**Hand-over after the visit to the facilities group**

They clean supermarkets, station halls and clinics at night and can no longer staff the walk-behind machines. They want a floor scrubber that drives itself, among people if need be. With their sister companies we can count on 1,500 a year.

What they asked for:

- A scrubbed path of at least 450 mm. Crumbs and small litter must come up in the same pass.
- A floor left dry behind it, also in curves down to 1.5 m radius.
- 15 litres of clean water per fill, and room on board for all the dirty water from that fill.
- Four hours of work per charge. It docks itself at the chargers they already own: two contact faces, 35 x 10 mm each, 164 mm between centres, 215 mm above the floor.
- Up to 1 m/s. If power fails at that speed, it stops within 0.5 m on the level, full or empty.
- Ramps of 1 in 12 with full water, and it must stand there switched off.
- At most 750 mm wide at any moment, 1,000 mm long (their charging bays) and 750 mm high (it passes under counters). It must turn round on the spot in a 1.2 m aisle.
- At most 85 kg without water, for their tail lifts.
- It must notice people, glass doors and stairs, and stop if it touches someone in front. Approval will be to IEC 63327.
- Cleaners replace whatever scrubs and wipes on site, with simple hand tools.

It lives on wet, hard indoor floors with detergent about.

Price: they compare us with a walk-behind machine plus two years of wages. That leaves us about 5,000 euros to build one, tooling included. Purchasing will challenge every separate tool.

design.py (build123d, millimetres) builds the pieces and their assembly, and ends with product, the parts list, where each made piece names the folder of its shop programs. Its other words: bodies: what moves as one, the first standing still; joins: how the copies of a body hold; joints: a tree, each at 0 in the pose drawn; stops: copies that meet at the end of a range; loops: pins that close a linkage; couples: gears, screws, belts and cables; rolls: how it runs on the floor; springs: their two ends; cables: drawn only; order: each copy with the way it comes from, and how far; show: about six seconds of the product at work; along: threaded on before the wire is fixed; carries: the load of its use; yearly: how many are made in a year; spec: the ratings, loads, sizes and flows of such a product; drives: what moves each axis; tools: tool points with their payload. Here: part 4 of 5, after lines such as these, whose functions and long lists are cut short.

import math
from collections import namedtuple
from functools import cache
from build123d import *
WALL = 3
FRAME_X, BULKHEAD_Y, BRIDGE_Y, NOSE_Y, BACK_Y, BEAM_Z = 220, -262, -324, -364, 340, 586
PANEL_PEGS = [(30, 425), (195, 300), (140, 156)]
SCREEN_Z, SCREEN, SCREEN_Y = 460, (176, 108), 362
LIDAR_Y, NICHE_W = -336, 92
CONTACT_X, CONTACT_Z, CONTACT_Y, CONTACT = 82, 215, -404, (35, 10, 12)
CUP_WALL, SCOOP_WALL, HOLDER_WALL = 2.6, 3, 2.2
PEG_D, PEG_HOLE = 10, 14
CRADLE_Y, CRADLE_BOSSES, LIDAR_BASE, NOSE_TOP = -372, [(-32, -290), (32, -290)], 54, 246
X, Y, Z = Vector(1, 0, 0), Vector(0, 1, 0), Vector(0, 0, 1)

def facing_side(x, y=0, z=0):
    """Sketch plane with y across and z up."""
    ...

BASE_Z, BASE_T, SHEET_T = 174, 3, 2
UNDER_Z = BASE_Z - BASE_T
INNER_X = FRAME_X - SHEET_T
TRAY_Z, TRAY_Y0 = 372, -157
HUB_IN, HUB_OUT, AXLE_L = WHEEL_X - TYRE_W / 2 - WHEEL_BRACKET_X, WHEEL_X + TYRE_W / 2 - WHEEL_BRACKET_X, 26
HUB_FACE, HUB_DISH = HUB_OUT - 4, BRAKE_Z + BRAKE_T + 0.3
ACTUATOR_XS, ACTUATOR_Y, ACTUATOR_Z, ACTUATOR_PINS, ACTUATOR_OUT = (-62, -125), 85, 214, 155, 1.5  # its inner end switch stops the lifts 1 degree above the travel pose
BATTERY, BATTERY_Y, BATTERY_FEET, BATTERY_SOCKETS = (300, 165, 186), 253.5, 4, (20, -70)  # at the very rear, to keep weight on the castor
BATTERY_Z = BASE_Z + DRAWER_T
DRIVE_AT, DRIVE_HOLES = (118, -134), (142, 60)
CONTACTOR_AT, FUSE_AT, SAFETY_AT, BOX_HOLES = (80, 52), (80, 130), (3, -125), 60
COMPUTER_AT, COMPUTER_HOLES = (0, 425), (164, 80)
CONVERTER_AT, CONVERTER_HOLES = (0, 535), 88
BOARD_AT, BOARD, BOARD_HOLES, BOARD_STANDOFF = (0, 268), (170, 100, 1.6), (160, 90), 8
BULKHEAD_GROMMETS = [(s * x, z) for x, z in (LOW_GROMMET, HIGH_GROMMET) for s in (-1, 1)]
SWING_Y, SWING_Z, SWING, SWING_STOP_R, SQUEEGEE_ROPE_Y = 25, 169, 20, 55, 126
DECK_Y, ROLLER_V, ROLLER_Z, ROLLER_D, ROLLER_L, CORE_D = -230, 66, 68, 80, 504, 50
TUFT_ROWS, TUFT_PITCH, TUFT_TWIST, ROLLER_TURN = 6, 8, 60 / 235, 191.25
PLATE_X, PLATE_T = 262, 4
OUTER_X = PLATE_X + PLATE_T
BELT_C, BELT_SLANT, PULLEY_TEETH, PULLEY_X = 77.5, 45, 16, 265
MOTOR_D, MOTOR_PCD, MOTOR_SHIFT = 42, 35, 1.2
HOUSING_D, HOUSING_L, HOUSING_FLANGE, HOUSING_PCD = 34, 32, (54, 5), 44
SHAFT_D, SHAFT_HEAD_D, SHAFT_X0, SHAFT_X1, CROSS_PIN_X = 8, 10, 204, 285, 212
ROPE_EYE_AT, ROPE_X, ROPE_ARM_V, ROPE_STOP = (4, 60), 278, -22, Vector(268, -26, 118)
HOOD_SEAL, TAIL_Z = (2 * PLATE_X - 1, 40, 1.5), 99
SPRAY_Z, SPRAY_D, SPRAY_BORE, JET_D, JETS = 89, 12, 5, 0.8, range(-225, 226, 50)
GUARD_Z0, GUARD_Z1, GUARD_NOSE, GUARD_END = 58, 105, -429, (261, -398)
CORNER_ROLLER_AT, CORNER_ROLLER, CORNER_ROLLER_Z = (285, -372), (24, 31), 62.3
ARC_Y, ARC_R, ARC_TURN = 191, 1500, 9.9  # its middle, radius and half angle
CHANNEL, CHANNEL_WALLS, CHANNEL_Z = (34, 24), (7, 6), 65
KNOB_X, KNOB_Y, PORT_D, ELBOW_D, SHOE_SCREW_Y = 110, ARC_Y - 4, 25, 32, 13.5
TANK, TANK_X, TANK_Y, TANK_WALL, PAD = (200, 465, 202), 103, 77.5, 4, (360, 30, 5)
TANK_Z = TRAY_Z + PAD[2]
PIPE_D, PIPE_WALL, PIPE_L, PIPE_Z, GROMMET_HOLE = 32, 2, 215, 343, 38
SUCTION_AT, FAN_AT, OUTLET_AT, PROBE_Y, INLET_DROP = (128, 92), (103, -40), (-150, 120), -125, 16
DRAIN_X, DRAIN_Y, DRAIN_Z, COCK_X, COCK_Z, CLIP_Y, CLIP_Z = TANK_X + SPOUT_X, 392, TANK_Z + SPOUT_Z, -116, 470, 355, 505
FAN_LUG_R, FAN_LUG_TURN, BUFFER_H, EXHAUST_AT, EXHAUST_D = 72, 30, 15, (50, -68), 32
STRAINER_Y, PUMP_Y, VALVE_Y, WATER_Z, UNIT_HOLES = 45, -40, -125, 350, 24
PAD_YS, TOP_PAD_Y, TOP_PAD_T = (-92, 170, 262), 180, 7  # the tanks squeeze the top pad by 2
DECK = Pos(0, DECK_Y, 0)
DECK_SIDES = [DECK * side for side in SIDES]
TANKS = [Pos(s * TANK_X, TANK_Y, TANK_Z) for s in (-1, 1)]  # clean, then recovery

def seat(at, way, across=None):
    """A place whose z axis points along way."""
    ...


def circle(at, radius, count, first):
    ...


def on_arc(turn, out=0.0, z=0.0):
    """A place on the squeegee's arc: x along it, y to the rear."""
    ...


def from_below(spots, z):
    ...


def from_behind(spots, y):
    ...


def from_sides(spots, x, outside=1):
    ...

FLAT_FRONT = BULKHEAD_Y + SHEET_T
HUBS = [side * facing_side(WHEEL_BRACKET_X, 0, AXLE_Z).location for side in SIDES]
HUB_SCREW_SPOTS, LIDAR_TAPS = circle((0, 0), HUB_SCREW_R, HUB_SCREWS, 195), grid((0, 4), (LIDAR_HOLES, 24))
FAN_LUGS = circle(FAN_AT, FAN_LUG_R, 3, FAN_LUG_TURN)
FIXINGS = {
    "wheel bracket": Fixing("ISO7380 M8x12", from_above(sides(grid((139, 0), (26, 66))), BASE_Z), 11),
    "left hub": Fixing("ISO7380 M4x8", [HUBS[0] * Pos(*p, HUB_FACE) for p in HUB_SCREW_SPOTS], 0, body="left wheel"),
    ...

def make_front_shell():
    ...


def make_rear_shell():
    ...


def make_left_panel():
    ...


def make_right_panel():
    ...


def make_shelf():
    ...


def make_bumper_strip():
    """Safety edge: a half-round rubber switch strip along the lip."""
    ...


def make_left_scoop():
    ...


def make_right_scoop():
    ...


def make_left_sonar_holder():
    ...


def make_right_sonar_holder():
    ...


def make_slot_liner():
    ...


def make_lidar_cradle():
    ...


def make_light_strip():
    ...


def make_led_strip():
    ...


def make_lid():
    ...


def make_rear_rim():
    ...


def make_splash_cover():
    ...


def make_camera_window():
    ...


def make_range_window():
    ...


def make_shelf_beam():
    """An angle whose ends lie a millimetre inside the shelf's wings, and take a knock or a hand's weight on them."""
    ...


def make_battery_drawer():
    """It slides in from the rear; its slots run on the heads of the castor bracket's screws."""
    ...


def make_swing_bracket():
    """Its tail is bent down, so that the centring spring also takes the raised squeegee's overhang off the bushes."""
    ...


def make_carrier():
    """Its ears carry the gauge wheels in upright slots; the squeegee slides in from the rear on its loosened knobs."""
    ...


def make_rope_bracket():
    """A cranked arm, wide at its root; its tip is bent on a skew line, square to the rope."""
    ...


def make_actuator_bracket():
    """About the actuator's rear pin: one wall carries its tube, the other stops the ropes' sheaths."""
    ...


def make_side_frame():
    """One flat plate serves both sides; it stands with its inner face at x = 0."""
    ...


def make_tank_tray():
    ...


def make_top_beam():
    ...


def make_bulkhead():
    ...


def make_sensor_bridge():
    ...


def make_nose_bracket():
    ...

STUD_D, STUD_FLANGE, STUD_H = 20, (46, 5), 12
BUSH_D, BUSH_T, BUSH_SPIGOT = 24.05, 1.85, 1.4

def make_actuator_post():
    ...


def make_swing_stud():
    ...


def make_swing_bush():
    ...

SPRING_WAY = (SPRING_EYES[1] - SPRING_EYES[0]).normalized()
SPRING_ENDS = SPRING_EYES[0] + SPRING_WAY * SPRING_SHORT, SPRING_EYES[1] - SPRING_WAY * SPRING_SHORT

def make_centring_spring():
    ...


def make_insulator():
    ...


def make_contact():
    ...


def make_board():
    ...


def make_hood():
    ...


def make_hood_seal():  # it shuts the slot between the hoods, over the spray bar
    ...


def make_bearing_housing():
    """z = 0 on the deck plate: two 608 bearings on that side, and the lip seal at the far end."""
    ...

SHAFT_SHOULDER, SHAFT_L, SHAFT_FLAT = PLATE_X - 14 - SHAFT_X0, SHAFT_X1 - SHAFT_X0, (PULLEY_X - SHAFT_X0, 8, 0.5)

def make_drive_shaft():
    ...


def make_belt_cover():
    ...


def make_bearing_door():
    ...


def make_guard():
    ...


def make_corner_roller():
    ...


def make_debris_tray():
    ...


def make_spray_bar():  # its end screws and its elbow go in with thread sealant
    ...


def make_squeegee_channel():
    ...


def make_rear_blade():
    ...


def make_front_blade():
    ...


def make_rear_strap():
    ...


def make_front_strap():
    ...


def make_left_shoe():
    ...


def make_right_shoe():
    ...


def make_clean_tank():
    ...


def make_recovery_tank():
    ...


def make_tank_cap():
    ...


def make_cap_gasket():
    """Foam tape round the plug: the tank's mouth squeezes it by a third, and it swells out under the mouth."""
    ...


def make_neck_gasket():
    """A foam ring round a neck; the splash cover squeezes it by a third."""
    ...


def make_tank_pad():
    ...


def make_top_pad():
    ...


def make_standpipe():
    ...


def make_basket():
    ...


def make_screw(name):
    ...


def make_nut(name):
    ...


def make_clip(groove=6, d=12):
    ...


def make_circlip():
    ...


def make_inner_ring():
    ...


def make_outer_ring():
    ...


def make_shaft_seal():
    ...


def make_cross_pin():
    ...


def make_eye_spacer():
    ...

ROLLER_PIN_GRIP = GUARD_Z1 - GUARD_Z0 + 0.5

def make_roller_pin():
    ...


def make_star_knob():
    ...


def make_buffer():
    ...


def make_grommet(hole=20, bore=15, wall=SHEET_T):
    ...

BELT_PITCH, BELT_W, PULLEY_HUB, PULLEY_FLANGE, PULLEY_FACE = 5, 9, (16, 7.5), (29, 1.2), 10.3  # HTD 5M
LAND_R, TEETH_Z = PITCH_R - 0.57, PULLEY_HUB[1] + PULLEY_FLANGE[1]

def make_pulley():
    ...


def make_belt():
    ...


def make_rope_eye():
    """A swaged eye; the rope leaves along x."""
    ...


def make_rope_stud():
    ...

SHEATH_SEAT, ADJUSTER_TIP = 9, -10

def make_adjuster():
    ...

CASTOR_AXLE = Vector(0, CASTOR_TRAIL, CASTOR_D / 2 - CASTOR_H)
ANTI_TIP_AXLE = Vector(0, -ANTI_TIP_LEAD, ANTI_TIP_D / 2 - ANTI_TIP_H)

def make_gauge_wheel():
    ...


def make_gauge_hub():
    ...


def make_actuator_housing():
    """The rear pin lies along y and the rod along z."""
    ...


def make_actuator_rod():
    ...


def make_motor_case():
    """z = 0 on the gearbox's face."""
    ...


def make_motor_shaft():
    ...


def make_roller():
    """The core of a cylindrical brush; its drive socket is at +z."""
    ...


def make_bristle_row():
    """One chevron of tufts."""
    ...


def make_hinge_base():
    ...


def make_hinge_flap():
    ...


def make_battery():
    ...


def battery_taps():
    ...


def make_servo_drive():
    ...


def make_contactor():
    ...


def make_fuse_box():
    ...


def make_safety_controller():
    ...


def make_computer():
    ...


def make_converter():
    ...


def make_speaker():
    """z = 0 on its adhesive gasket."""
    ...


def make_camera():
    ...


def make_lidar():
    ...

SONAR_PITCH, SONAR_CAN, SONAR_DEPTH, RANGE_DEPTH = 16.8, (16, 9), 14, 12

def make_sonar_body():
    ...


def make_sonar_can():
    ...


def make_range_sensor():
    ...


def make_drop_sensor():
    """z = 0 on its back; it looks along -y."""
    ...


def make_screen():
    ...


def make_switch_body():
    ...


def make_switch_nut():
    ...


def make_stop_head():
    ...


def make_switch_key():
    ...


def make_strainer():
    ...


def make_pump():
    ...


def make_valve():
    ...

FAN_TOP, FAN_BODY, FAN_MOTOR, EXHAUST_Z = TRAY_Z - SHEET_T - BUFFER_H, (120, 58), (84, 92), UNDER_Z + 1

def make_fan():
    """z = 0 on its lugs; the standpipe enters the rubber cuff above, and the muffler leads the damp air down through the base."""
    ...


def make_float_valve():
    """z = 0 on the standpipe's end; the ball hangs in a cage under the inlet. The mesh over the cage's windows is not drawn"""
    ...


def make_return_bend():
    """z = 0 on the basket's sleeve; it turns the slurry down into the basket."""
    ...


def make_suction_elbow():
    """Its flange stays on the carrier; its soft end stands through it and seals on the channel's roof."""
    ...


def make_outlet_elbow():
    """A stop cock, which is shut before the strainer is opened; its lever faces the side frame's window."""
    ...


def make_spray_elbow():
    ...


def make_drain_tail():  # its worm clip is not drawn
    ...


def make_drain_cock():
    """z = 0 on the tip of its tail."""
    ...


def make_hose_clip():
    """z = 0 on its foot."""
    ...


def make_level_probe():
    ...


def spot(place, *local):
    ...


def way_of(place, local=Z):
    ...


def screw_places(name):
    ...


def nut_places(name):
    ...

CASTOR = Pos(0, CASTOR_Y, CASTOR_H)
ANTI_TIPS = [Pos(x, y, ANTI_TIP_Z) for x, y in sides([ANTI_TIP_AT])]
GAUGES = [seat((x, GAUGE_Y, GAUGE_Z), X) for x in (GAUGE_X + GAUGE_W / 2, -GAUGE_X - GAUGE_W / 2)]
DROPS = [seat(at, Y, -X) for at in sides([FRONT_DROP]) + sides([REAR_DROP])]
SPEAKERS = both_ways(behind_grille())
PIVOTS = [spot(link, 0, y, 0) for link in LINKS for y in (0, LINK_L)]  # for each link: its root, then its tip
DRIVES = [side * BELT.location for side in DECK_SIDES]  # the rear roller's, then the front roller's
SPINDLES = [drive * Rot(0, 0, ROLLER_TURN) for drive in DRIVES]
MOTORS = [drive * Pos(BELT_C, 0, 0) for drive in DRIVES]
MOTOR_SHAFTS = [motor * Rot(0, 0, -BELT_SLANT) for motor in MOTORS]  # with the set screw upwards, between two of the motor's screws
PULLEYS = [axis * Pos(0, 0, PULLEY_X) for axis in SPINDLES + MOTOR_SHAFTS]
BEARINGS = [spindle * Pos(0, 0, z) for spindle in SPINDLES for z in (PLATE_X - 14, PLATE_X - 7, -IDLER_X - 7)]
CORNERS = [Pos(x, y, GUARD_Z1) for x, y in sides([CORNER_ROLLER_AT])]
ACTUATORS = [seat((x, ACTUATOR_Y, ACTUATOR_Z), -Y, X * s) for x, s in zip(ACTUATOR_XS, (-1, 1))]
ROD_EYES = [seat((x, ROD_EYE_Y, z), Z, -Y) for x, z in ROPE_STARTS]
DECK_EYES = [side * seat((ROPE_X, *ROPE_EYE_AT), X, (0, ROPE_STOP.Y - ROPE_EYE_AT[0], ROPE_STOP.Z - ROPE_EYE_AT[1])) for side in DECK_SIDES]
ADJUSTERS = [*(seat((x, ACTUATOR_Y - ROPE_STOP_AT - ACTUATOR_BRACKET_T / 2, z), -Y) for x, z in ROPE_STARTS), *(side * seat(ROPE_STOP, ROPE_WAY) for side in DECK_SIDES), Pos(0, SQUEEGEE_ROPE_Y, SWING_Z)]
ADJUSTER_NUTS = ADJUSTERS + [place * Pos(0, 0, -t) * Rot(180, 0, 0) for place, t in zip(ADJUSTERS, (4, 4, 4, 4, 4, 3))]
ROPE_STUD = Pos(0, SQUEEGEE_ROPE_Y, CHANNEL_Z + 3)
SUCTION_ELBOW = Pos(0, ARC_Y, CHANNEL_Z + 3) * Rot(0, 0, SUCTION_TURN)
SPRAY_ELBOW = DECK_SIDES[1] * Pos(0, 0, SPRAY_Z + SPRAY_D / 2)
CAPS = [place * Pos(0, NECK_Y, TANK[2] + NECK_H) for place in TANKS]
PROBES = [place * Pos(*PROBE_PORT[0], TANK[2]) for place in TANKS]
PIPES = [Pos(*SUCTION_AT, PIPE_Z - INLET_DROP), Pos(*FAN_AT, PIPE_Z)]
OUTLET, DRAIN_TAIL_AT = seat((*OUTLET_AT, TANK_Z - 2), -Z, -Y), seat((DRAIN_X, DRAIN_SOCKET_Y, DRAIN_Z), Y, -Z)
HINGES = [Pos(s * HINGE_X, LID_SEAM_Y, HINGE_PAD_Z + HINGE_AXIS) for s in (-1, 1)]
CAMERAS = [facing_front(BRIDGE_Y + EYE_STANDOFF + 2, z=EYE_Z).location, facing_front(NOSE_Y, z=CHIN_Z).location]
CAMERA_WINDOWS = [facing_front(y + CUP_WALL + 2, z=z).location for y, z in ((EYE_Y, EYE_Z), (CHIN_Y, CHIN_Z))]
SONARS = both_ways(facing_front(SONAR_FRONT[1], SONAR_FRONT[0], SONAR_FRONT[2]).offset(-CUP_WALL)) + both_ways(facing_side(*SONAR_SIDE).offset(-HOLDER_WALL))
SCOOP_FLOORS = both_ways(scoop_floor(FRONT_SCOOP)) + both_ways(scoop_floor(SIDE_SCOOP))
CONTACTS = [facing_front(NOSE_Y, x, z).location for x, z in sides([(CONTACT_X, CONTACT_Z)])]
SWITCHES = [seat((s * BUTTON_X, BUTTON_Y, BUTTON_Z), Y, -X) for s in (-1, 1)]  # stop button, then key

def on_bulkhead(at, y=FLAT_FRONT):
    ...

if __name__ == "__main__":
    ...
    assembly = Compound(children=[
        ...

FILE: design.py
        *[side * Pos(0, ROLLER_V, ROLLER_Z) * make_hood() for side in DECK_SIDES],  # Hood
        DECK * Pos(0, 0, TAIL_Z) * make_hood_seal(),  # Hood seal-1
        *[side * facing_side(PLATE_X, ROLLER_V, ROLLER_Z).location * make_bearing_housing() for side in DECK_SIDES],  # Bearing housing
        *[place * make_outer_ring() for place in BEARINGS],  # Outer ring
        *[place * make_inner_ring() for place in BEARINGS],  # Inner ring
        *[spindle * Pos(0, 0, PLATE_X - HOUSING_L + 7) * Rot(180, 0, 0) * make_shaft_seal() for spindle in SPINDLES],  # Shaft seal
        *[spindle * Pos(0, 0, SHAFT_X0) * make_drive_shaft() for spindle in SPINDLES],  # Drive shaft
        *[spindle * Pos(0, 0, PLATE_X + 0.05) * make_circlip() for spindle in SPINDLES],  # Circlip
        *[spindle * seat((-10, 0, CROSS_PIN_X), X) * make_cross_pin() for spindle in SPINDLES],  # Cross pin
        *[spindle * make_roller() for spindle in SPINDLES],  # Brush roller
        *[spindle * Rot(0, 0, 360 * k / TUFT_ROWS) * make_bristle_row() for spindle in SPINDLES for k in range(TUFT_ROWS)],  # Bristle row
        *[motor * Pos(0, 0, PLATE_X) * make_motor_case() for motor in MOTORS],  # Brush motor
        *[motor * Pos(0, 0, PLATE_X) * make_motor_shaft() for motor in MOTOR_SHAFTS],  # Brush motor shaft
        *[place * make_pulley() for place in PULLEYS],  # Pulley
        *[place * seat((SHAFT_D / 2 - SHAFT_FLAT[2] + 4, 0, PULLEY_HUB[1] / 2), X) * make_screw("ISO4026 M4x4") for place in PULLEYS],  # Set screw
        *[drive * Pos(0, 0, PULLEY_X + TEETH_Z + PULLEY_FACE / 2) * make_belt() for drive in DRIVES],  # Belt
        *[side * make_belt_cover() for side in DECK_SIDES],  # Belt cover
        *[side * make_bearing_door() for side in DECK_SIDES],  # Bearing door
        DECK * make_debris_tray(),  # Debris tray-1
        DECK_SIDES[1] * Pos(0, 0, SPRAY_Z) * make_spray_bar(),  # Spray bar-1
        SPRAY_ELBOW * make_spray_elbow(),  # Spray elbow-1
        Location() * make_guard(),  # Guard-1
        *[corner * Pos(0, 0, CORNER_ROLLER_Z - GUARD_Z1) * make_corner_roller() for corner in CORNERS],  # Corner roller
        *[corner * make_roller_pin() for corner in CORNERS],  # Roller pin
        *[corner * Pos(0, 0, -ROLLER_PIN_GRIP - 0.75) * Rot(0, 0, 90) * make_clip(5, 11) for corner in CORNERS],  # Roller clip
        *[side * seat((OUTER_X, *ROPE_EYE_AT), X) * make_eye_spacer() for side in DECK_SIDES],  # Eye spacer
        *[place * make_rope_eye() for place in ROD_EYES + DECK_EYES],  # Rope eye
        *[side * make_rope_bracket() for side in DECK_SIDES],  # Rope bracket
        *[place * make_adjuster() for place in ADJUSTERS],  # Rope adjuster
        *[place * make_nut("ISO4035 M6") for place in ADJUSTER_NUTS],  # Adjuster nut
        *[Pos(x, ACTUATOR_Y, 0) * make_actuator_bracket() for x in ACTUATOR_XS],  # Actuator bracket
        *[Pos(x, ACTUATOR_Y, BASE_Z) * make_actuator_post() for x in ACTUATOR_XS],  # Actuator post
        *[place * make_actuator_housing() for place in ACTUATORS],  # Actuator
        *[place * Pos(0, 0, ACTUATOR_OUT) * make_actuator_rod() for place in ACTUATORS],  # Actuator rod
        Pos(0, SWING_Y, UNDER_Z - STUD_H) * make_swing_stud(),  # Swing stud-1
        *[seat((0, SWING_Y, SWING_Z - 1.5 - s * (1.5 + BUSH_T)), Z * s) * make_swing_bush() for s in (1, -1)],  # Swing bush
        Location() * make_swing_bracket(),  # Swing bracket-1
        seat(SPRING_ENDS[0], SPRING_WAY) * make_centring_spring(),  # Centring spring-1
        Location() * make_carrier(),  # Carrier-1
        *[place * make_gauge_hub() for place in GAUGES],  # Gauge hub
        *[place * make_gauge_wheel() for place in GAUGES],  # Gauge wheel
        ROPE_STUD * make_rope_stud(),  # Rope stud-1
        ROPE_STUD * Pos(0, 0, -3) * Rot(180, 0, 0) * make_nut("ISO7040 M5"),  # Rope stud nut-1
        Location() * make_squeegee_channel(),  # Squeegee channel-1
        Location() * make_rear_blade(),  # Rear blade-1
        Location() * make_front_blade(),  # Front blade-1
        Location() * make_rear_strap(),  # Rear strap-1
        Location() * make_front_strap(),  # Front strap-1
        on_arc(ARC_TURN) * make_left_shoe(),  # Left shoe-1
        on_arc(-ARC_TURN) * make_right_shoe(),  # Right shoe-1
        *[Pos(s * KNOB_X, KNOB_Y, CHANNEL_Z + 3) * make_star_knob() for s in (1, -1)],  # Star knob
        SUCTION_ELBOW * make_suction_elbow(),  # Suction elbow-1
        Location() * make_shelf_beam(),  # Shelf beam-1
        Location() * make_battery_drawer(),  # Battery drawer-1
        Pos(0, BATTERY_Y, BATTERY_Z) * make_battery(),  # Battery-1
        Pos(*DRIVE_AT, BASE_Z) * make_servo_drive(),  # Servo drive-1
        Pos(*CONTACTOR_AT, BASE_Z) * make_contactor(),  # Contactor-1
        Pos(*FUSE_AT, BASE_Z) * make_fuse_box(),  # Fuse box-1
        Pos(*SAFETY_AT, BASE_Z) * make_safety_controller(),  # Safety controller-1
        *[place * make_drop_sensor() for place in DROPS],  # Drop sensor
        *[Pos(x, 0, 0) * make_side_frame() for x in (INNER_X, -FRAME_X)],  # Side frame
        *[place * make_grommet(PEG_HOLE, PEG_D - 0.5) for place in from_sides(PANEL_PEGS, FRAME_X)],  # Peg grommet
        Location() * make_tank_tray(),  # Tank tray-1
        *[Pos(0, y, TRAY_Z) * make_tank_pad() for y in PAD_YS],  # Tank pad
        *[Pos(x, y, FAN_TOP) * make_buffer() for x, y in FAN_LUGS],  # Fan buffer
        Pos(*FAN_AT, FAN_TOP) * make_fan(),  # Suction fan-1
        Pos(OUTLET_AT[0], STRAINER_Y, TRAY_Z - SHEET_T) * make_strainer(),  # Strainer-1
        Pos(OUTLET_AT[0], PUMP_Y, TRAY_Z - SHEET_T) * make_pump(),  # Pump-1
        Pos(OUTLET_AT[0], VALVE_Y, TRAY_Z - SHEET_T) * make_valve(),  # Water valve-1
        TANKS[0] * make_clean_tank(),  # Clean tank-1
        TANKS[1] * make_recovery_tank(),  # Recovery tank-1
        *[place * make_grommet(GROMMET_HOLE, PIPE_D - 1, TANK_WALL) for place in from_below([SUCTION_AT, FAN_AT], TANK_Z)],  # Pipe grommet
        *[place * make_grommet(16, 9.2, TANK_WALL) for place in PROBES + from_below([OUTLET_AT], TANK_Z)],  # Tank grommet
        *[place * make_neck_gasket() for place in TANKS],  # Neck gasket
        OUTLET * make_outlet_elbow(),  # Outlet elbow-1
        DRAIN_TAIL_AT * make_drain_tail(),  # Drain tail-1
        Pos(COCK_X, DRAIN_Y, COCK_Z) * make_drain_cock(),  # Drain cock-1
        seat((COCK_X, CLIP_Y, CLIP_Z), Y, -X) * make_hose_clip(),  # Hose clip-1
        *[place * Pos(0, 0, 2) * make_level_probe() for place in PROBES],  # Level probe
        *[place * make_standpipe() for place in PIPES],  # Standpipe
        PIPES[0] * Pos(0, 0, PIPE_L) * make_basket(),  # Basket-1
        PIPES[0] * Pos(0, 0, PIPE_L + 2) * make_return_bend(),  # Return bend-1
        PIPES[1] * Pos(0, 0, PIPE_L) * Rot(0, 0, 124) * make_float_valve(),  # Float valve-1
        *[place * make_cap_gasket() for place in CAPS],  # Cap gasket
        *[place * make_tank_cap() for place in CAPS],  # Tank cap
        Pos(0, TOP_PAD_Y, BEAM_Z - SHEET_T - TOP_PAD_T) * make_top_pad(),  # Top pad-1
        Location() * make_top_beam(),  # Top beam-1
        Location() * make_bulkhead(),  # Bulkhead-1
        Location() * make_splash_cover(),  # Splash cover-1
        Location() * make_sensor_bridge(),  # Sensor bridge-1
        Location() * make_nose_bracket(),  # Nose bracket-1
        *[place * make_grommet() for place in from_behind(BULKHEAD_GROMMETS, FLAT_FRONT)],  # Lead grommet
        on_bulkhead(COMPUTER_AT) * make_computer(),  # Computer-1
        on_bulkhead(CONVERTER_AT) * make_converter(),  # Converter-1
        on_bulkhead(BOARD_AT, BULKHEAD_Y + BOARD_STANDOFF) * make_board(),  # Cleaning board-1
        *[place * make_speaker() for place in SPEAKERS],  # Speaker
        Pos(0, LIDAR_Y, NOSE_TOP) * make_lidar(),  # Lidar-1
        *[place * make_camera() for place in CAMERAS],  # Depth camera
        *[place * make_camera_window() for place in CAMERA_WINDOWS],  # Camera window
        *[place * make_sonar_body() for place in SONARS],  # Sonar
        *[place * Pos(k * SONAR_PITCH / 2, 0, 0) * make_sonar_can() for place in SONARS for k in (-1, 1)],  # Sonar can
        *[place * make_range_window() for place in SCOOP_FLOORS],  # Range window
        *[place * Pos(0, 0, -SCOOP_WALL) * make_range_sensor() for place in SCOOP_FLOORS],  # Range sensor
        *[place * make_insulator() for place in CONTACTS],  # Insulator
        *[place * Pos(0, 0, NOSE_Y - CONTACT_Y - CONTACT[2]) * make_contact() for place in CONTACTS],  # Contact
        Location() * make_lidar_cradle(),  # Lidar cradle-1
        Location() * make_slot_liner(),  # Slot liner-1
        Location() * make_front_shell(),  # Front shell-1
        Location() * make_left_sonar_holder(),  # Left sonar holder-1
        Location() * make_right_sonar_holder(),  # Right sonar holder-1
        Location() * make_light_strip(),  # Light strip-1
        Location() * make_led_strip(),  # LED strip-1
        Location() * make_shelf(),  # Shelf-1
        Location() * make_bumper_strip(),  # Safety edge-1
        Location() * make_left_scoop(),  # Left scoop-1
        Location() * make_right_scoop(),  # Right scoop-1
        Location() * make_left_panel(),  # Left panel-1
        Location() * make_right_panel(),  # Right panel-1
        Location() * make_rear_shell(),  # Rear shell-1
        seat((0, SCREEN_Y, SCREEN_Z), Y, -X) * make_screen(),  # Screen-1
        SWITCHES[0] * make_switch_body(),  # Stop switch-1
        SWITCHES[0] * make_stop_head(),  # Stop button-1
        SWITCHES[0] * Pos(0, 0, -WALL) * make_switch_nut(),  # Stop switch nut-1
        SWITCHES[1] * make_switch_body(),  # Key switch-1
        SWITCHES[1] * make_switch_key(),  # Key-1
        SWITCHES[1] * Pos(0, 0, -WALL) * make_switch_nut(),  # Key switch nut-1
        Location() * make_rear_rim(),  # Rear rim-1
        Location() * make_lid(),  # Lid-1
        *[place * make_hinge_base() for place in HINGES],  # Hinge base
        *[place * make_hinge_flap() for place in HINGES],  # Hinge flap
        *[place * make_screw("DIN464 M4x10") for place in screw_places("DIN464 M4x10")],  # Thumb screw M4x10
        *[place * make_screw("ISO10642 M4x8") for place in screw_places("ISO10642 M4x8")],  # Countersunk screw M4x8
        *[place * make_screw("ISO10642 M4x16") for place in screw_places("ISO10642 M4x16")],  # Countersunk screw M4x16
        *[place * make_screw("ISO4762 M4x8") for place in screw_places("ISO4762 M4x8")],  # Cap screw M4x8
        *[place * make_screw("ISO4762 M4x10") for place in screw_places("ISO4762 M4x10")],  # Cap screw M4x10
        *[place * make_screw("ISO4762 M4x12") for place in screw_places("ISO4762 M4x12")],  # Cap screw M4x12
        *[place * make_screw("ISO4762 M6x8") for place in screw_places("ISO4762 M6x8")],  # Cap screw M6x8
        *[place * make_screw("ISO4762 M6x35") for place in screw_places("ISO4762 M6x35")],  # Cap screw M6x35
        *[place * make_screw("ISO4762 M6x40") for place in screw_places("ISO4762 M6x40")],  # Cap screw M6x40
        *[place * make_screw("ISO4762 M6x60") for place in screw_places("ISO4762 M6x60")],  # Cap screw M6x60
        *[place * make_screw("ISO4762 M8x16") for place in screw_places("ISO4762 M8x16")],  # Cap screw M8x16
        *[place * make_screw("ISO7380 M3x8") for place in screw_places("ISO7380 M3x8")],  # Button screw M3x8
        *[place * make_screw("ISO7380 M4x6") for place in screw_places("ISO7380 M4x6")],  # Button screw M4x6
        *[place * make_screw("ISO7380 M4x8") for place in screw_places("ISO7380 M4x8")],  # Button screw M4x8
        *[place * make_screw("ISO7380 M4x10") for place in screw_places("ISO7380 M4x10")],  # Button screw M4x10
        *[place * make_screw("ISO7380 M4x12") for place in screw_places("ISO7380 M4x12")],  # Button screw M4x12
        *[place * make_screw("ISO7380 M5x8") for place in screw_places("ISO7380 M5x8")],  # Button screw M5x8
        *[place * make_screw("ISO7380 M5x12") for place in screw_places("ISO7380 M5x12")],  # Button screw M5x12
        *[place * make_screw("ISO7380 M6x10") for place in screw_places("ISO7380 M6x10")],  # Button screw M6x10
        *[place * make_screw("ISO7380 M6x12") for place in screw_places("ISO7380 M6x12")],  # Button screw M6x12
        *[place * make_screw("ISO7380 M6x16") for place in screw_places("ISO7380 M6x16")],  # Button screw M6x16
        *[place * make_screw("ISO7380 M6x25") for place in screw_places("ISO7380 M6x25")],  # Button screw M6x25
        *[place * make_screw("ISO7380 M8x12") for place in screw_places("ISO7380 M8x12")],  # Button screw M8x12
        *[place * make_screw("ISO7380 M8x16") for place in screw_places("ISO7380 M8x16")],  # Button screw M8x16
        *[place * make_screw("TAPPING 2.9x9.5") for place in screw_places("TAPPING 2.9x9.5")],  # Tapping screw 2.9x9.5
        *[place * make_screw("TAPPING 4.8x16") for place in screw_places("TAPPING 4.8x16")],  # Tapping screw 4.8x16
        *[place * make_nut("CLINCH M3") for place in nut_places("CLINCH M3")],  # Clinch nut M3
        *[place * make_nut("CLINCH M4") for place in nut_places("CLINCH M4")],  # Clinch nut M4
        *[place * make_nut("CLINCH M6") for place in nut_places("CLINCH M6")],  # Clinch nut M6
        *[place * make_nut("INSERT M5x8") for place in nut_places("INSERT M5x8")],  # Insert M5x8
        *[place * make_nut("ISO7040 M6") for place in nut_places("ISO7040 M6")],  # Lock nut M6
        *[place * make_nut("ISO7040 M8") for place in nut_places("ISO7040 M8")],  # Lock nut M8
        *[place * make_nut("STANDOFF M3x8") for place in nut_places("STANDOFF M3x8")],  # Standoff M3x8
        *[place * make_nut("STANDOFF M3x16") for place in nut_places("STANDOFF M3x16")],  # Standoff M3x16
    ])


# ================================================================ product
KINDS = {"DIN464": "Thumb screw", "ISO7380": "Button screw", "ISO4762": "Cap screw", "ISO10642": "Countersunk screw", "TAPPING": "Tapping screw",
         "CLINCH": "Clinch nut", "STANDOFF": "Standoff", "INSERT": "Insert", "ISO7040": "Lock nut"}


def label(standard):
    kind, size = standard.split()
    return f"{KINDS[kind]} {size}"


def copies(piece, *numbers):
    return [f"{piece}-{n}" for n in numbers]


def fasteners(name, role="screw"):
    """The copies of one joint's screws or nuts."""
    standard, names = getattr(FIXINGS[name], role), list(FIXINGS)
    before = sum(len(FIXINGS[n].seats) for n in names[:names.index(name)] if getattr(FIXINGS[n], role) == standard)
    return copies(label(standard), *range(before + 1, before + 1 + len(FIXINGS[name].seats)))


def hosts(name):
    """For each nut of a joint, the copy that it is pressed into."""
    host, count = FIXINGS[name].host, len(FIXINGS[name].seats)
    return [host if host[-1].isdigit() else f"{host}-{1 + 2 * k // count}" for k in range(count)]


def numbers(vector):
    return [round(v, 3) + 0.0 for v in Vector(vector)]


def put(names, way=None, travel=40):
    step = {"put": [names] if isinstance(names, str) else list(names)}
    return step | {"from": numbers(way), "travel": travel} if way else step


def taken(names, *moves):
    """A way in of several straight moves, given from the place outward."""
    return put(names) | {"path": [numbers(move) for move in moves]}


def group(name, *steps):
    return {"group": name, "steps": list(steps)}


def by_way(entries, travel):
    """One step for each way that these (copy, way) pairs come from."""
    ways = {}
    for name, way in entries:
        ways.setdefault(tuple(numbers(way)), []).append(name)
    return [put(names, way, travel) for way, names in ways.items()]


def screw_in(*names, side=None, clear=0, aside=None):
    """The screws of these joints; side 1 or 2 takes the first or the second half of each, and a lock nut comes from aside."""
    steps = []
    for name in names:
        entries = list(zip(fasteners(name), map(way_of, FIXINGS[name].seats)))
        half = len(entries) // 2
        steps += by_way(entries[(side - 1) * half:side * half] if side else entries, clear or float(FIXINGS[name].screw.split("x")[1]) + 1)
        if (FIXINGS[name].nut or "").startswith("ISO"):
            nuts = list(zip(fasteners(name, "nut"), FIXINGS[name].seats))
            steps += [taken(nut, way_of(place) * -12.3, (aside or X * math.copysign(1, spot(place).X)) * 50) for nut, place in (nuts[(side - 1) * half:side * half] if side else nuts)]
    return steps


def with_nuts(copy):
    """A piece, and the clinch nuts, standoffs or inserts that it takes."""
    entries = [(nut, way_of(place) * (-1 if f.nut.startswith("CLINCH") else 1)) for name, f in FIXINGS.items() if f.host
               for nut, host, place in zip(fasteners(name, "nut"), hosts(name), f.seats) if host == copy]
    return [put(copy), *by_way(entries, 9)]


def made(material, finish, **more):
    return {"material": material, "finish": finish, **more}


def bought(name, material, finish, grams, *threads, **more):
    return {"bought": name, "material": material, "finish": finish, "grams": grams, **({"threads": list(threads)} if threads else {}), **more}


PITCHES = {3: 0.5, 4: 0.7, 5: 0.8, 6: 1, 8: 1.25, 16: 1.5, 22: 1.5}


def thread(d, start, way, length, male=False):
    return {"male": male, "d": d, "pitch": PITCHES[d], "from": numbers(start), "to": numbers(Vector(start) + Vector(way) * length)}


STEEL, SHEET_ALUMINIUM, STAINLESS = "mild steel S235", "aluminium 5052-H32", "stainless steel 304"
BLACK, SILVER, GREY, POWDER, DECK_BLACK = "#0e0e10 plastic", "#b9bbbe paint", "#7a7b7d plastic", "#1b1b1d paint", "#1f1f21 plastic"
MADE = {
    **{name: made(STEEL, POWDER) for name in ("Base", "Keel", "Link", "Deck bracket", "Carrier", "Side frame", "Tank tray", "Top beam", "Shelf beam", "Battery drawer")},
    **{name: made("structural steel S355", POWDER) for name in ("Wheel bracket", "Castor bracket", "Anti-tip bracket", "Rope bracket", "Actuator bracket", "Swing bracket")},
    **{name: made(SHEET_ALUMINIUM, "aluminium") for name in ("Bulkhead", "Sensor bridge", "Nose bracket")},
    **{name: made("ABS", BLACK) for name in ("Front shell", "Rear shell", "Lidar cradle", "Left sonar holder", "Right sonar holder", "Splash cover")},
    **{name: made("ABS", SILVER) for name in ("Shelf", "Lid", "Rear rim", "Left scoop", "Right scoop")},
    **{name: made("ABS", GREY) for name in ("Left panel", "Right panel")},
    **{name: made("ABS", DECK_BLACK) for name in ("Belt cover", "Bearing door")},
    **{name: made("acrylic", "#15151a plastic") for name in ("Camera window", "Range window")},
    **{name: made(STAINLESS, "stainless steel") for name in ("Debris tray", "Spray bar", "Rear strap", "Front strap")},
    **{name: made("stainless steel 303", "stainless steel") for name in ("Link pin", "Swing stud", "Drive shaft")},
    **{name: made("rubber NR", "black rubber") for name in ("Rear blade", "Front blade", "Left shoe", "Right shoe")},
    **{name: made("HDPE", "#dcdcd6 plastic") for name in ("Clean tank", "Recovery tank")},
    **{name: made("aluminium 6061-T6", "aluminium") for name in ("Bearing housing", "Actuator post")},
    **{name: made("aluminium 6063-T6", "#1b1b1d paint") for name in ("Hood", "Squeegee channel")},
    **{name: made("rubber EPDM", "black rubber") for name in ("Tank pad", "Hood seal")},
    "Top pad": made("foam", "black rubber"),
    "Slot liner": made("ABS", "#f0922b plastic"),
    "Light strip": made("PC", "#22f0f5 plastic"),
    "Tank cap": made("ABS", "#3b3d40 plastic"),
    "Basket": made("PP", "#3b3d40 plastic"),
    "Guard": made("PP", DECK_BLACK),
    "Insulator": made("PA6", BLACK),
    "Contact": made("brass C360", "nickel"),
    "Deck plate": made(SHEET_ALUMINIUM, POWDER),
    "Corner roller": made("acetal (POM)", "black plastic"),
    "Swing bush": made("acetal (POM)", "white plastic"),
    "Centring spring": made(STAINLESS, "stainless steel"),
    "Standpipe": made("PVC", "grey plastic"),
    "Cleaning board": made("FR4", "green plastic"),
}
HUB_MOTOR = "hub servo motor 24 V 150 W, 5.5 N m, IP65, tyre 165 x 48, 1024-line encoder, spring-applied brake 6 N m with 24 V 5 W coil"
SWIVEL_CASTOR = "rustproof plate castor, polyurethane wheel 75 x 25, height 100, 75 kg"
SPRUNG_CASTOR = "rustproof spring-loaded rigid castor, polyurethane wheel 50 x 20, height 90, preload 120 N, travel 10"
GAUGE_WHEEL = "squeegee support wheel, polyurethane 40 x 12, on a stainless hub with bore 6.4"
GEAR_MOTOR = "planetary gear motor 42 mm, 24 V 100 W, 800 rpm, 1.1 N m, IP65"
ACTUATOR = "electric linear actuator 24 V 20 W, 500 N, 10 mm/s, stroke 50, self-locking, IP66, with end switches and potentiometer"
BRUSH = "cylindrical scrubbing brush 80 x 504, chevron rows of nylon bristle"
TORQUE_HINGE = "torque hinge 51 x 50, 3.4 N m, with 90 degree stop"
SONAR = "ultrasonic range module 5 V 0.2 W, 40 kHz, two sealed 16 mm transducers"
STOP_SWITCH, KEY_SWITCH = "emergency stop button 22 mm, 40 mm head, twist release, 2 NC, 24 V 3 A", "panel key switch 22 mm, 3 positions, 3 NO, 24 V 3 A"
UNIT_TAPS = [thread(4, (k * UNIT_HOLES / 2, 0, 0), -Z, 8) for k in (-1, 1)]
SWITCH_THREAD, SWITCH_NUT = thread(22, (0, 0, 0), -Z, 14, True), thread(22, (0, 0, 0), -Z, 6)
BOUGHT = {
    **{label(s): {"bought": s, **({"finish": "stainless steel"} if s.startswith(("ISO", "TAPPING", "CLINCH M4")) else {})} for f in FIXINGS.values() for s in (f.screw, f.nut) if s},
    "Axle nut": {"bought": "ISO4032 M16x1.5"}, "Pin clip": {"bought": "DIN6799 6"}, "Cross pin": {"bought": "ISO2338 4x20"},
    "Set screw": {"bought": "ISO4026 M4x4"}, "Adjuster nut": {"bought": "ISO4035 M6"}, "Rope stud nut": {"bought": "ISO7040 M5"}, "Roller clip": {"bought": "DIN6799 5"},
    "Outer ring": {"bought": "BEARING 608"}, "Inner ring": {"bought": "BEARING 608"},  # sealed on both sides and greased for life; balls and seals are not drawn
    label("DIN464 M4x10"): bought("knurled thumb screw DIN 464, M4 x 10, black stainless", STAINLESS, "blackened steel", 8, thread(4, (0, 0, 0), -Z, 10, True)),
    "Hub stator": bought(HUB_MOTOR, "steel", "zinc steel", 1350, thread(16, (0, 0, -AXLE_L), Z, AXLE_L - 4, True)),
    "Wheel brake": bought(HUB_MOTOR, "steel", "zinc steel", 550),
    "Hub rotor": bought(HUB_MOTOR, "aluminium", "#121214 paint", 1200, *(thread(4, (*p, HUB_FACE), -Z, 9) for p in HUB_SCREW_SPOTS)),
    "Tyre": bought(HUB_MOTOR, "rubber", "black rubber", 450),
    "Castor plate": bought(SWIVEL_CASTOR, "zinc steel", "zinc steel", 153),
    "Castor fork": bought(SWIVEL_CASTOR, "zinc steel", "zinc steel", 194),
    "Castor wheel": bought(SWIVEL_CASTOR, "rubber", "grey", 87),
    "Anti-tip fork": bought(SPRUNG_CASTOR, "zinc steel", "zinc steel", 150),
    "Anti-tip wheel": bought(SPRUNG_CASTOR, "rubber", "black rubber", 42),
    "Gauge hub": bought(GAUGE_WHEEL, STAINLESS, "stainless steel", 6),
    "Gauge wheel": bought(GAUGE_WHEEL, "rubber", "black rubber", 14),
    "Link bush": bought("dry-running polymer flange bearing 8 E10 x 10 x 5.5", "filled pa6 with solid lubricant", "dark grey plastic", 0.4),
    "Shaft seal": bought("rotary shaft seal 10 x 22 x 7, type A, nbr", "rubber NBR", "black rubber", 4.6),
    "Circlip": bought("shaft circlip DIN 471 8 x 0.8, groove 7.6 x 0.9", "spring steel", "blackened steel", 0.2, flexible=True),
    "Brush roller": bought(BRUSH, "PP", "#161618 plastic", 500),
    "Bristle row": bought(BRUSH, "PA6", "#161618 plastic", 20),
    "Brush motor": bought(GEAR_MOTOR, "steel", "black paint", 720, *(thread(4, (*p, 0), -Z, 8) for p in circle((0, 0), MOTOR_PCD / 2, 4, 0))),
    "Brush motor shaft": bought(GEAR_MOTOR, "steel", "steel", 22),
    "Pulley": bought("timing pulley HTD 5M, 16 teeth, 9 mm belt, bore 8", "aluminium 6061", "aluminium", 16, thread(4, (SHAFT_D / 2, 0, PULLEY_HUB[1] / 2), X, 4)),
    "Belt": bought("timing belt round-tooth 5 mm, 9 wide, endless, 235 long, 47 teeth", "rubber", "black rubber", 8, flexible=True),
    "Spray elbow": bought("hose elbow M5, tail for 6 mm hose", "brass", "nickel", 14, thread(5, (0, 0, 0), -Z, 3.5, True)),
    "Roller pin": bought("stainless clevis pin 6 x 50.5 with a groove for a DIN 6799 clip", STAINLESS, "stainless steel", 12),
    "Eye spacer": bought("aluminium round spacer M6 x 10, plain, outside 12", "aluminium", "aluminium", 2.2),
    "Rope eye": bought("swaged eye terminal for 2 mm wire rope, hole 6.4", STAINLESS, "stainless steel", 7),
    "Rope stud": bought("swaged stud terminal M5 for 2 mm wire rope", STAINLESS, "stainless steel", 5, thread(5, (0, 0, 0), -Z, 10, True)),
    "Rope adjuster": bought("Bowden cable adjuster M6 for 5 mm sheath", "brass", "nickel", 7, thread(6, (0, 0, 5), -Z, 5 - ADJUSTER_TIP, True)),
    "Actuator": bought(ACTUATOR, "aluminium", "aluminium", 670),
    "Actuator rod": bought(ACTUATOR, STAINLESS, "chrome", 215),
    "Star knob": bought("star knob 32, M6x12 stud, DIN 6336", "PA6", "black plastic", 15, thread(6, (0, 0, 0), -Z, 12, True)),
    "Suction elbow": bought("rubber suction elbow for 32 mm hose, flanged, with a sealing lip", "rubber EPDM", "black rubber", 44),
    "Battery": bought("LiFePO4 battery pack 25.6 V 60 Ah, IP65, with BMS protection, thermistor and switched charge port", "steel", "#24364f paint", 14500,
                      *(thread(6, *tap, 12) for tap in battery_taps())),
    "Servo drive": bought("dual hub servo drive 24 V, 2 x 15 A, 30 A peak, CAN, two brake outputs, IP65", "aluminium", "black paint", 430),
    "Contactor": bought("sealed DC contactor 24 V 100 A, coil 24 V 2 W, IP67", "PA6", "black plastic", 260),
    "Fuse box": bought("sealed fuse box 32 V, IP67: 40 A main fuse, 10 A and 2 A blade fuses", "PA6", "black plastic", 110),
    "Safety controller": bought("safety controller 24 V 3 W, IP65, two channels, 8 inputs, 2 outputs", "PA6", "yellow plastic", 130),
    "Drop sensor": bought("infrared drop sensor 24 V 0.3 W, IP67", "ABS", "black plastic", 10),
    "Drain cock": bought("ball cock with a tail for 25 mm hose", "PP", "grey plastic", 70),
    "Hose clip": bought("snap-in pipe clip 32 mm with M6 insert", "PP", "black plastic", 12, thread(6, (0, 0, 0), Z, 12)),
    "Fan buffer": bought("rubber buffer mount 15 x 15 M4, two tapped holes", "rubber", "black rubber", 7, thread(4, (0, 0, 0), Z, 5), thread(4, (0, 0, BUFFER_H), -Z, 5)),
    "Suction fan": bought("brushless bypass vacuum fan 24 V 200 W with speed input, rubber inlet cuff and muffler", "PA6", "black plastic", 1250),
    "Strainer": bought("in-line water strainer, 80 mesh, 6 mm hose", "PP", "clear", 55, *UNIT_TAPS),
    "Pump": bought("diaphragm water pump 24 V 12 W, 1.5 l/min", "PA6", "black plastic", 300, *UNIT_TAPS),
    "Water valve": bought("solenoid water valve 24 V 5 W, normally closed", "PA6", "white plastic", 110, *UNIT_TAPS),
    "Pipe grommet": bought("EPDM tank grommet for a 38 mm hole, 32 mm pipe, 4 mm wall", "rubber EPDM", "black rubber", 5, flexible=True),
    "Tank grommet": bought("EPDM tank grommet for a 16 mm hole, 10 mm stem, 4 mm wall", "rubber EPDM", "black rubber", 1.5, flexible=True),
    "Lead grommet": bought("push-in cable grommet, hole 20, bore 15, sheet 2", "rubber", "black rubber", 2, flexible=True),
    "Peg grommet": bought("push-in grommet, hole 14, bore 9.5, sheet 2", "rubber EPDM", "black rubber", 1.2, flexible=True),
    "Cap gasket": bought("self-adhesive closed-cell EPDM foam tape 10 x 3", "foam", "black rubber", 3, flexible=True),
    "Neck gasket": bought("closed-cell EPDM foam ring 8 x 3, stretched on", "foam", "black rubber", 3, flexible=True),
    "Base grommet": bought("push-in cable grommet, hole 25, bore 20, sheet 3", "rubber", "black rubber", 3, flexible=True),
    "Brush lead grommet": bought("push-in sealing grommet, hole 14, bore 5, sheet 3", "rubber EPDM", "black rubber", 1.6, flexible=True),
    "Hose grommet": bought("push-in sealing grommet, hole 14, bore 9, sheet 3", "rubber EPDM", "black rubber", 1.3, flexible=True),
    "Outlet elbow": bought("push-in angle stop cock, 10 mm stem, 6 mm hose", "PP", "white plastic", 9),
    "Drain tail": bought("rubber drain elbow with worm clip, socket 32, cuff for 25 mm hose", "rubber EPDM", "black rubber", 75),
    "Return bend": bought("rubber return bend 180 degrees for 32 mm pipe, one socket", "rubber EPDM", "black rubber", 25),
    "Level probe": bought("capacitive water level probe 5 V 0.1 W, 185 long", "PP", "white plastic", 25),
    "Float valve": bought("ball float shut-off with a 40 mesh stainless screen and a solvent-weld socket for 32 mm pipe", "PVC", "white plastic", 60),
    "Computer": bought("fanless navigation computer 12 V 25 W with IMU, CAN, RS485 and sensor ports", "aluminium", "dark grey paint", 850),

    "Converter": bought("DC converter 24 V to 12 V 10 A", "aluminium", "aluminium", 220),
    "Speaker": bought("boxed loudspeaker 4 ohm 3 W with adhesive gasket", "ABS", "black plastic", 40),
    "Lidar": bought("2D lidar 12 V 3 W, 25 m", "PC", "#101012 plastic", 170, *(thread(3, (*p, 0), Z, 7) for p in LIDAR_TAPS)),
    "Depth camera": bought("stereo depth camera 90 x 25 x 25, USB 5 V 2 W", "aluminium", "dark grey paint", 72),
    "Sonar": bought(SONAR, "ABS", "black plastic", 12),
    "Sonar can": bought(SONAR, "aluminium", "aluminium", 3),
    "Range sensor": bought("time-of-flight range sensor 5 V 0.3 W", "ABS", "black plastic", 7),
    "LED strip": bought("self-adhesive RGB LED strip 12 V 4 W, 8 wide", "FR4", "white plastic", 9),
    "Safety edge": bought("self-adhesive safety edge switch 8 x 4.5, 24 V", "rubber EPDM", "#2a2a2c rubber", 38),
    "Screen": bought("7 inch touch screen 12 V 5 W with adhesive gasket", "glass", "#0a0c12 plastic", 330),
    "Stop switch": bought(STOP_SWITCH, "PA6", "yellow plastic", 40, SWITCH_THREAD),
    "Stop button": bought(STOP_SWITCH, "PA6", "red plastic", 14),
    "Stop switch nut": bought(STOP_SWITCH, "PA6", "grey plastic", 3, SWITCH_NUT),
    "Key switch": bought(KEY_SWITCH, "PA6", "black plastic", 40, SWITCH_THREAD),
    "Key": bought(KEY_SWITCH, "brass", "chrome", 12),
    "Key switch nut": bought(KEY_SWITCH, "PA6", "grey plastic", 3, SWITCH_NUT),
    "Hinge base": bought(TORQUE_HINGE, "zinc", "chrome", 48),
    "Hinge flap": bought(TORQUE_HINGE, "zinc", "chrome", 36),
}


def link_set(k):
    return [f"Link-{k}", *copies("Link bush", *range(4 * k - 3, 4 * k + 1))]


def pinned(*numbers):
    return copies("Link pin", *numbers) + copies("Pin clip", *(2 * n - k for n in numbers for k in (1, 0)))


def brush(k):
    return [f"Brush roller-{k}", *copies("Bristle row", *range(TUFT_ROWS * (k - 1) + 1, TUFT_ROWS * k + 1))]


def roller_set(k):
    return [*brush(k), *(f"{piece}-{k}" for piece in ("Drive shaft", "Cross pin", "Circlip", "Pulley", "Set screw")), *copies("Inner ring", 3 * k - 2, 3 * k - 1, 3 * k)]


BODIES = {
    "frame": ["Base-1"],
    "left wheel": ["Hub rotor-1", "Tyre-1"],
    "right wheel": ["Hub rotor-2", "Tyre-2"],
    "castor fork": ["Castor fork-1"],
    "castor wheel": ["Castor wheel-1"],
    **{f"{side} {piece.lower()}": [f"{piece}-{k}"] for piece in ("Anti-tip wheel", "Gauge wheel") for k, side in enumerate(("left", "right"), 1)},
    "lower deck link": link_set(1),
    "upper deck link": link_set(2),
    "deck": [*(f"{piece}-1" for piece in ("Deck bracket", "Debris tray", "Hood seal", "Spray bar", "Spray elbow", "Guard")), *pinned(2, 4), *copies("Outer ring", *range(1, 7)), *copies("Rope eye", 4, 5),
             *(f"{piece}-{k}" for k in (1, 2) for piece in ("Deck plate", "Hood", "Bearing housing", "Shaft seal", "Brush motor", "Belt", "Belt cover", "Bearing door", "Eye spacer",
                                                            "Roller pin", "Roller clip"))],
    "rear roller": roller_set(1),
    "front roller": roller_set(2),
    "rear motor shaft": ["Brush motor shaft-1", "Pulley-3", "Set screw-3"],
    "front motor shaft": ["Brush motor shaft-2", "Pulley-4", "Set screw-4"],
    "left corner roller": ["Corner roller-1"],
    "right corner roller": ["Corner roller-2"],
    "deck rod": ["Actuator rod-1", "Rope eye-1", "Rope eye-2"],
    "squeegee rod": ["Actuator rod-2", "Rope eye-3"],
    "swing": ["Swing bracket-1", "Swing bush-1", "Swing bush-2", "Rope adjuster-6", *copies("Adjuster nut", 6, 12), *pinned(5, 7)],
    "lower squeegee link": link_set(3),
    "upper squeegee link": link_set(4),
    "squeegee": [*(f"{piece}-1" for piece in ("Carrier", "Squeegee channel", "Rear blade", "Front blade", "Rear strap", "Front strap", "Left shoe", "Right shoe", "Suction elbow", "Rope stud", "Rope stud nut")),
                 *copies("Star knob", 1, 2), *copies("Gauge hub", 1, 2), *pinned(6, 8)],
    "lid": ["Lid-1", "Hinge flap-1", "Hinge flap-2"],
}
for name, fixing in FIXINGS.items():
    BODIES[fixing.body] += fasteners(name) + (fasteners(name, "nut") if fixing.nut else [])

BASE_GROMMETS = [*copies("Base grommet", 1, 2), *copies("Brush lead grommet", 1, 2), "Hose grommet-1"]
JOINS = [
    *([nut, host, "press"] for name, f in FIXINGS.items() if f.host for nut, host in zip(fasteners(name, "nut"), hosts(name))),
    *([bush, f"Link-{k}", "press"] for k in range(1, 5) for bush in link_set(k)[1:]),
    *([f"{a}-{k}", f"{b}-{k}", "press"] for k in (1, 2) for a, b in (("Shaft seal", "Bearing housing"), ("Cross pin", "Drive shaft"), ("Standpipe", "Pipe grommet"), ("Level probe", "Tank grommet"))),
    *([f"Swing bush-{k}", "Swing bracket-1", "press"] for k in (1, 2)),
    ["Outer ring-3", "Bearing door-2", "glue"], ["Outer ring-6", "Bearing door-1", "glue"],
    ["Suction elbow-1", "Carrier-1", "glue"], *(["Hood seal-1", f"Hood-{k}", "glue"] for k in (1, 2)),
    ["Outlet elbow-1", "Tank grommet-3", "press"], ["Float valve-1", "Standpipe-2", "glue"], ["Return bend-1", "Basket-1", "press"],
    ["Drain tail-1", "Recovery tank-1", "press"], ["Drain cock-1", "Hose clip-1", "snap"], ["Neck gasket-1", "Clean tank-1", "press"], ["Neck gasket-2", "Recovery tank-1", "press"],
    *([f"Lead grommet-{k}", "Bulkhead-1", "snap"] for k in range(1, 5)), *([grommet, "Base-1", "snap"] for grommet in BASE_GROMMETS),
    *([f"Peg grommet-{k + 1}", f"Side frame-{k // 3 + 1}", "snap"] for k in range(6)), *([("Left panel-1", "Right panel-1")[k // 3], f"Peg grommet-{k + 1}", "press"] for k in range(6)),
    *([grommet, "Recovery tank-1", "snap"] for grommet in ("Pipe grommet-1", "Pipe grommet-2", "Tank grommet-2")),
    *([grommet, "Clean tank-1", "snap"] for grommet in ("Tank grommet-1", "Tank grommet-3")),
    *([tank, f"Tank pad-{k}", "rests"] for tank in ("Clean tank-1", "Recovery tank-1") for k in (1, 2, 3)),  # the top pad also presses them down
    ["Cap gasket-1", "Clean tank-1", "press"], ["Cap gasket-2", "Recovery tank-1", "press"], ["Basket-1", "Standpipe-1", "rests"],
    *([f"Tank cap-{k}", f"Cap gasket-{k}", "glue"] for k in (1, 2)), *([f"Tank pad-{k}", "Tank tray-1", "glue"] for k in (1, 2, 3)),
    *([a, b, "glue"] for a, b in (("Top pad-1", "Top beam-1"), ("Screen-1", "Rear shell-1"), ("LED strip-1", "Light strip-1"),
                                  ("Camera window-2", "Shelf-1"), ("Safety edge-1", "Shelf-1"), ("Left scoop-1", "Shelf-1"), ("Right scoop-1", "Shelf-1"),
                                  ("Speaker-1", "Slot liner-1"), ("Speaker-2", "Slot liner-1"), ("Sonar-3", "Left sonar holder-1"), ("Sonar-4", "Right sonar holder-1"))),
    *([a, "Front shell-1", "glue"] for a in ("Camera window-1", "Light strip-1", "Left sonar holder-1", "Right sonar holder-1", "Sonar-1", "Sonar-2")),
    *([f"{piece}-{k + 1}", host, "glue"] for k, host in enumerate(("Left scoop-1", "Right scoop-1", "Left panel-1", "Right panel-1")) for piece in ("Range window", "Range sensor")),
]


def hinge(name, on, at, axis, moves=None, **more):
    return {"name": name, "type": "hinge", "on": on, "moves": moves or name, "at": numbers(at), "axis": numbers(axis), **more}


DECK_DOWN, SQUEEGEE_DOWN = 17.8, 13.4  # degrees at which new bristles and blades meet the floor; 2 more lay the blades over
DECK_RANGE, SQUEEGEE_RANGE = [-1, 23], [-1, 22]  # beyond that they follow wear and dips by their own weight
DECK_ROPE, SQUEEGEE_ROPE, ROPE_BEND, ROPE_EFFICIENCY = 1.45, 1.55, 40, 0.4  # mm of rope for each degree, its least radius, and what the sheaths' bends leave of the pull
ROLLERS = ("rear", "front")
JOINTS = [
    *(hinge(name, "frame", spot(hub), X) for name, hub in zip(("left wheel", "right wheel"), HUBS)),
    hinge("castor swivel", "frame", spot(CASTOR), Z, "castor fork"),
    hinge("castor wheel", "castor fork", spot(CASTOR, *CASTOR_AXLE), X),
    *(hinge(f"{name} anti-tip wheel", "frame", spot(place, *ANTI_TIP_AXLE), X) for name, place in zip(("left", "right"), ANTI_TIPS)),
    hinge("deck lift", "frame", PIVOTS[0], X, "lower deck link", range=DECK_RANGE),
    hinge("deck level", "lower deck link", PIVOTS[1], X, "deck"),
    hinge("upper deck link", "frame", PIVOTS[2], X),
    *(hinge(f"{name} roller", "deck", spot(spindle), -way_of(spindle)) for name, spindle in zip(ROLLERS, SPINDLES)),
    *(hinge(f"{name} motor shaft", "deck", spot(motor, 0, 0, PLATE_X), -way_of(motor)) for name, motor in zip(ROLLERS, MOTORS)),
    *(hinge(f"{name} corner roller", "deck", spot(corner), Z) for name, corner in zip(("left", "right"), CORNERS)),
    hinge("squeegee swing", "frame", (0, SWING_Y, SWING_Z), Z, "swing", range=[-SWING, SWING], holds_by="load", after={"squeegee lift": SQUEEGEE_DOWN}),  # the floor's drag swings it; raised, the fork holds it
    hinge("squeegee lift", "swing", PIVOTS[4], -X, "lower squeegee link", range=SQUEEGEE_RANGE),
    hinge("squeegee level", "lower squeegee link", PIVOTS[5], -X, "squeegee"),
    hinge("upper squeegee link", "swing", PIVOTS[6], -X),
    *(hinge(f"{name} gauge wheel", "squeegee", spot(place), X) for name, place in zip(("left", "right"), GAUGES)),
    *({"name": name, "type": "slide", "on": "frame", "moves": name, "at": numbers(spot(place)), "axis": numbers(-Y), "range": [-ACTUATOR_OUT, 50 - ACTUATOR_OUT]}
      for name, place in zip(("deck rod", "squeegee rod"), ACTUATORS)),
    hinge("lid", "frame", spot(HINGES[0]), -X, range=[0, 90], holds_by=["Hinge base-1", "Hinge flap-1"]),
]


def link_steps(k):
    bushes = link_set(k)[1:]
    return group(f"link {k}", put(f"Link-{k}"), put(bushes[::2], -X, 6), put(bushes[1::2], X, 6))


def pin_steps(*numbers):
    return [put(copies("Link pin", *numbers), -X, 90), put(pinned(*numbers)[len(numbers):], -Z, 12)]


def wheel_steps(k):
    out = way_of(HUBS[k - 1])
    return [group(f"hub motor {k}", put([f"{piece}-{k}" for piece in ("Hub stator", "Wheel brake", "Hub rotor", "Tyre")]), *screw_in(("left hub", "right hub")[k - 1])),
            group(f"wheel {k}", put(f"Wheel bracket-{k}"), put(f"@hub motor {k}", out), put(f"Axle nut-{k}", -out, 20))]


def bearing(n, way):
    return put([f"Outer ring-{n}", f"Inner ring-{n}"], way, 35)


def deck_side_steps(k):
    out, spindle = way_of(DRIVES[k - 1]), SPINDLES[k - 1]
    return [group(f"spindle {k}", put(f"Bearing housing-{k}"), bearing(3 * k - 2, out), bearing(3 * k - 1, out), put(f"Drive shaft-{k}", -out, 60), put(f"Circlip-{k}", out, 25),
                  put(f"Shaft seal-{k}", -out, 35), put(f"Cross pin-{k}", way_of(spindle, X), 20)),
            group(f"belt drive {k}", put(copies("Pulley", k, k + 2)), {"put": [f"Belt-{k}"], "in_place": "wound"}),
            group(f"deck side {k}", *with_nuts(f"Deck plate-{k}"), put(f"@spindle {k}", -out), put([f"Brush motor-{k}", f"Brush motor shaft-{k}"], -out), *screw_in("housing", "motor", side=k),
                  put(f"@belt drive {k}", out, 25), *(put(f"Set screw-{n}", way_of(PULLEYS[n - 1], X), 30) for n in (k, k + 2))),
            group(f"door {k}", put(f"Bearing door-{k}"), bearing(9 - 3 * k, -out))]


def deck_cover_steps(k):
    out = way_of(DRIVES[k - 1])
    return [put(brush(3 - k), out, 560), put(f"@door {k}", out), put(f"Belt cover-{k}", out), put(f"Eye spacer-{k}", out, 10), put(f"Rope eye-{k + 3}", out, 10)]


def adjusters(*numbers):
    """Each adjuster with its outer nut goes into its hole, and the inner nut follows; all three are captive on the made-up rope."""
    steps = []
    for n in numbers:
        way = way_of(ADJUSTERS[n - 1])
        steps += [group(f"adjuster {n}", put(f"Rope adjuster-{n}"), put(f"Adjuster nut-{n}", -way, 15)), put(f"@adjuster {n}", way, 12), put(f"Adjuster nut-{n + len(ADJUSTERS)}", -way, 9)]
    return steps


def sonar(k):
    return [f"Sonar-{k}", *copies("Sonar can", 2 * k - 1, 2 * k)]


def range_steps(name, host, k):
    out = way_of(SCOOP_FLOORS[k - 1])
    return group(name, put(host), put(f"Range window-{k}", out, 30), put(f"Range sensor-{k}", -out, 10))


UNDERCARRIAGE = [
    *with_nuts("Base-1"), put(BASE_GROMMETS, Z, 8),
    *wheel_steps(1), *wheel_steps(2), put(["@wheel 1", "@wheel 2"], -Z), *screw_in("wheel bracket"),
    group("castor", *with_nuts("Castor bracket-1"), put(["Castor plate-1", "Castor fork-1", "Castor wheel-1"], -Z), *screw_in("castor", clear=90)), put("@castor", -Z), *screw_in("castor bracket"),
    group("keel", *with_nuts("Keel-1")), put("@keel", -Z), *screw_in("keel"),
    group("shelf beam", *with_nuts("Shelf beam-1")), put("@shelf beam", -Z), *screw_in("shelf beam"),
    *(group(f"rope bracket {k}", *with_nuts(f"Rope bracket-{k}"), *adjusters(k + 3)) for k in (1, 2)), put(["@rope bracket 1", "@rope bracket 2"], -Z), *screw_in("rope bracket"),
    group("swing", *with_nuts("Swing bracket-1"), put("Swing bush-1", -Z, 5), put("Swing bush-2", Z, 5), *screw_in("swing stop"), *adjusters(6)),
    put("@swing", -Z), put("Swing stud-1", -Z), *screw_in("swing stud"), put("Centring spring-1", X, 20),
    *map(link_steps, range(1, 5)), put(["@link 1", "@link 2"], -Y), put(["@link 3", "@link 4"], -Z, 80), *pin_steps(1, 3, 5, 7),
    *deck_side_steps(1), *deck_side_steps(2), group("debris tray", *with_nuts("Debris tray-1")),
    group("guard", put("Guard-1"), put("Corner roller-1", X), put("Corner roller-2", -X), put(copies("Roller pin", 1, 2), Z, 55), put(copies("Roller clip", 1, 2), -Y, 12)),
    group("hoods", put(["Hood-1", "Hood-2"]), put("Hood seal-1", Z)),
    group("deck", put("@deck side 1"), put(["@hoods", "Spray bar-1"], -X, 140), *screw_in("hood", "spray bar", side=1),
          put("@deck side 2", -X, 140), *screw_in("hood", "spray bar", side=2), put("Spray elbow-1", Z, 10), put("@debris tray", -Z), *screw_in("debris tray"),
          *deck_cover_steps(1), *deck_cover_steps(2), *screw_in("door", "belt cover", "rope eye"), put(["@guard", "Deck bracket-1"], Z, 70), *screw_in("guard", "deck bracket")),
    put("@deck", -Z, 90), *pin_steps(2, 4),
    *(group(f"anti-tip {k}", *with_nuts(f"Anti-tip bracket-{k}"), put([f"Anti-tip fork-{k}", f"Anti-tip wheel-{k}"], -Z), *screw_in("anti-tip castor", side=k, aside=-Y)) for k in (1, 2)),
    put(["@anti-tip 1", "@anti-tip 2"], -Z, 180), *screw_in("anti-tip bracket"),
    group("carrier", put("Carrier-1"), put(["Rope stud-1", "Suction elbow-1"], Z, 20), put("Rope stud nut-1", -Z, 12),
          put(["Gauge hub-1", "Gauge wheel-1"], X), put(["Gauge hub-2", "Gauge wheel-2"], -X), *screw_in("gauge wheel", aside=-Y)),
    put("@carrier", -Z, 110), *pin_steps(6, 8),
    group("squeegee", put("Squeegee channel-1"), put("Rear blade-1", Y, 10), put("Rear strap-1", Y, 10), put("Front blade-1", -Y, 10), put("Front strap-1", -Y, 10),
          put("Left shoe-1", X, 10), put("Right shoe-1", -X, 10), *screw_in("rear blade", "front blade", "shoe")),
    put("@squeegee", -Z, 20), put(copies("Star knob", 1, 2), Z, 15),
]
CHASSIS = [
    put(copies("Drop sensor", 3, 4), Y), *screw_in("rear drop sensor"),
    group("deck actuator", put("Actuator bracket-1"), *adjusters(1, 2), put(["Actuator-1", "Actuator rod-1"], Y, 60), put(copies("Rope eye", 1, 2), X), *screw_in("deck ropes", aside=X)),
    group("squeegee actuator", put("Actuator bracket-2"), *adjusters(3), put(["Actuator-2", "Actuator rod-2"], Y, 60), put("Rope eye-3", Z), *screw_in("squeegee rope", aside=X)),
    put(copies("Actuator post", 1, 2), Z), put(["@deck actuator", "@squeegee actuator"], Z, 70), *screw_in("actuator bracket", "actuator", clear=70),
    put(["Servo drive-1", "Contactor-1", "Fuse box-1", "Safety controller-1"], Z, 60), *screw_in("servo drive", "switchgear"),
    *(group(f"side frame {k}", *with_nuts(f"Side frame-{k}"), put(copies("Peg grommet", 3 * k - 2, 3 * k - 1, 3 * k), X * s, 8)) for k, s in ((1, 1), (2, -1))),
    put("@side frame 1", X), put("@side frame 2", -X), *screw_in("side frame"),
]
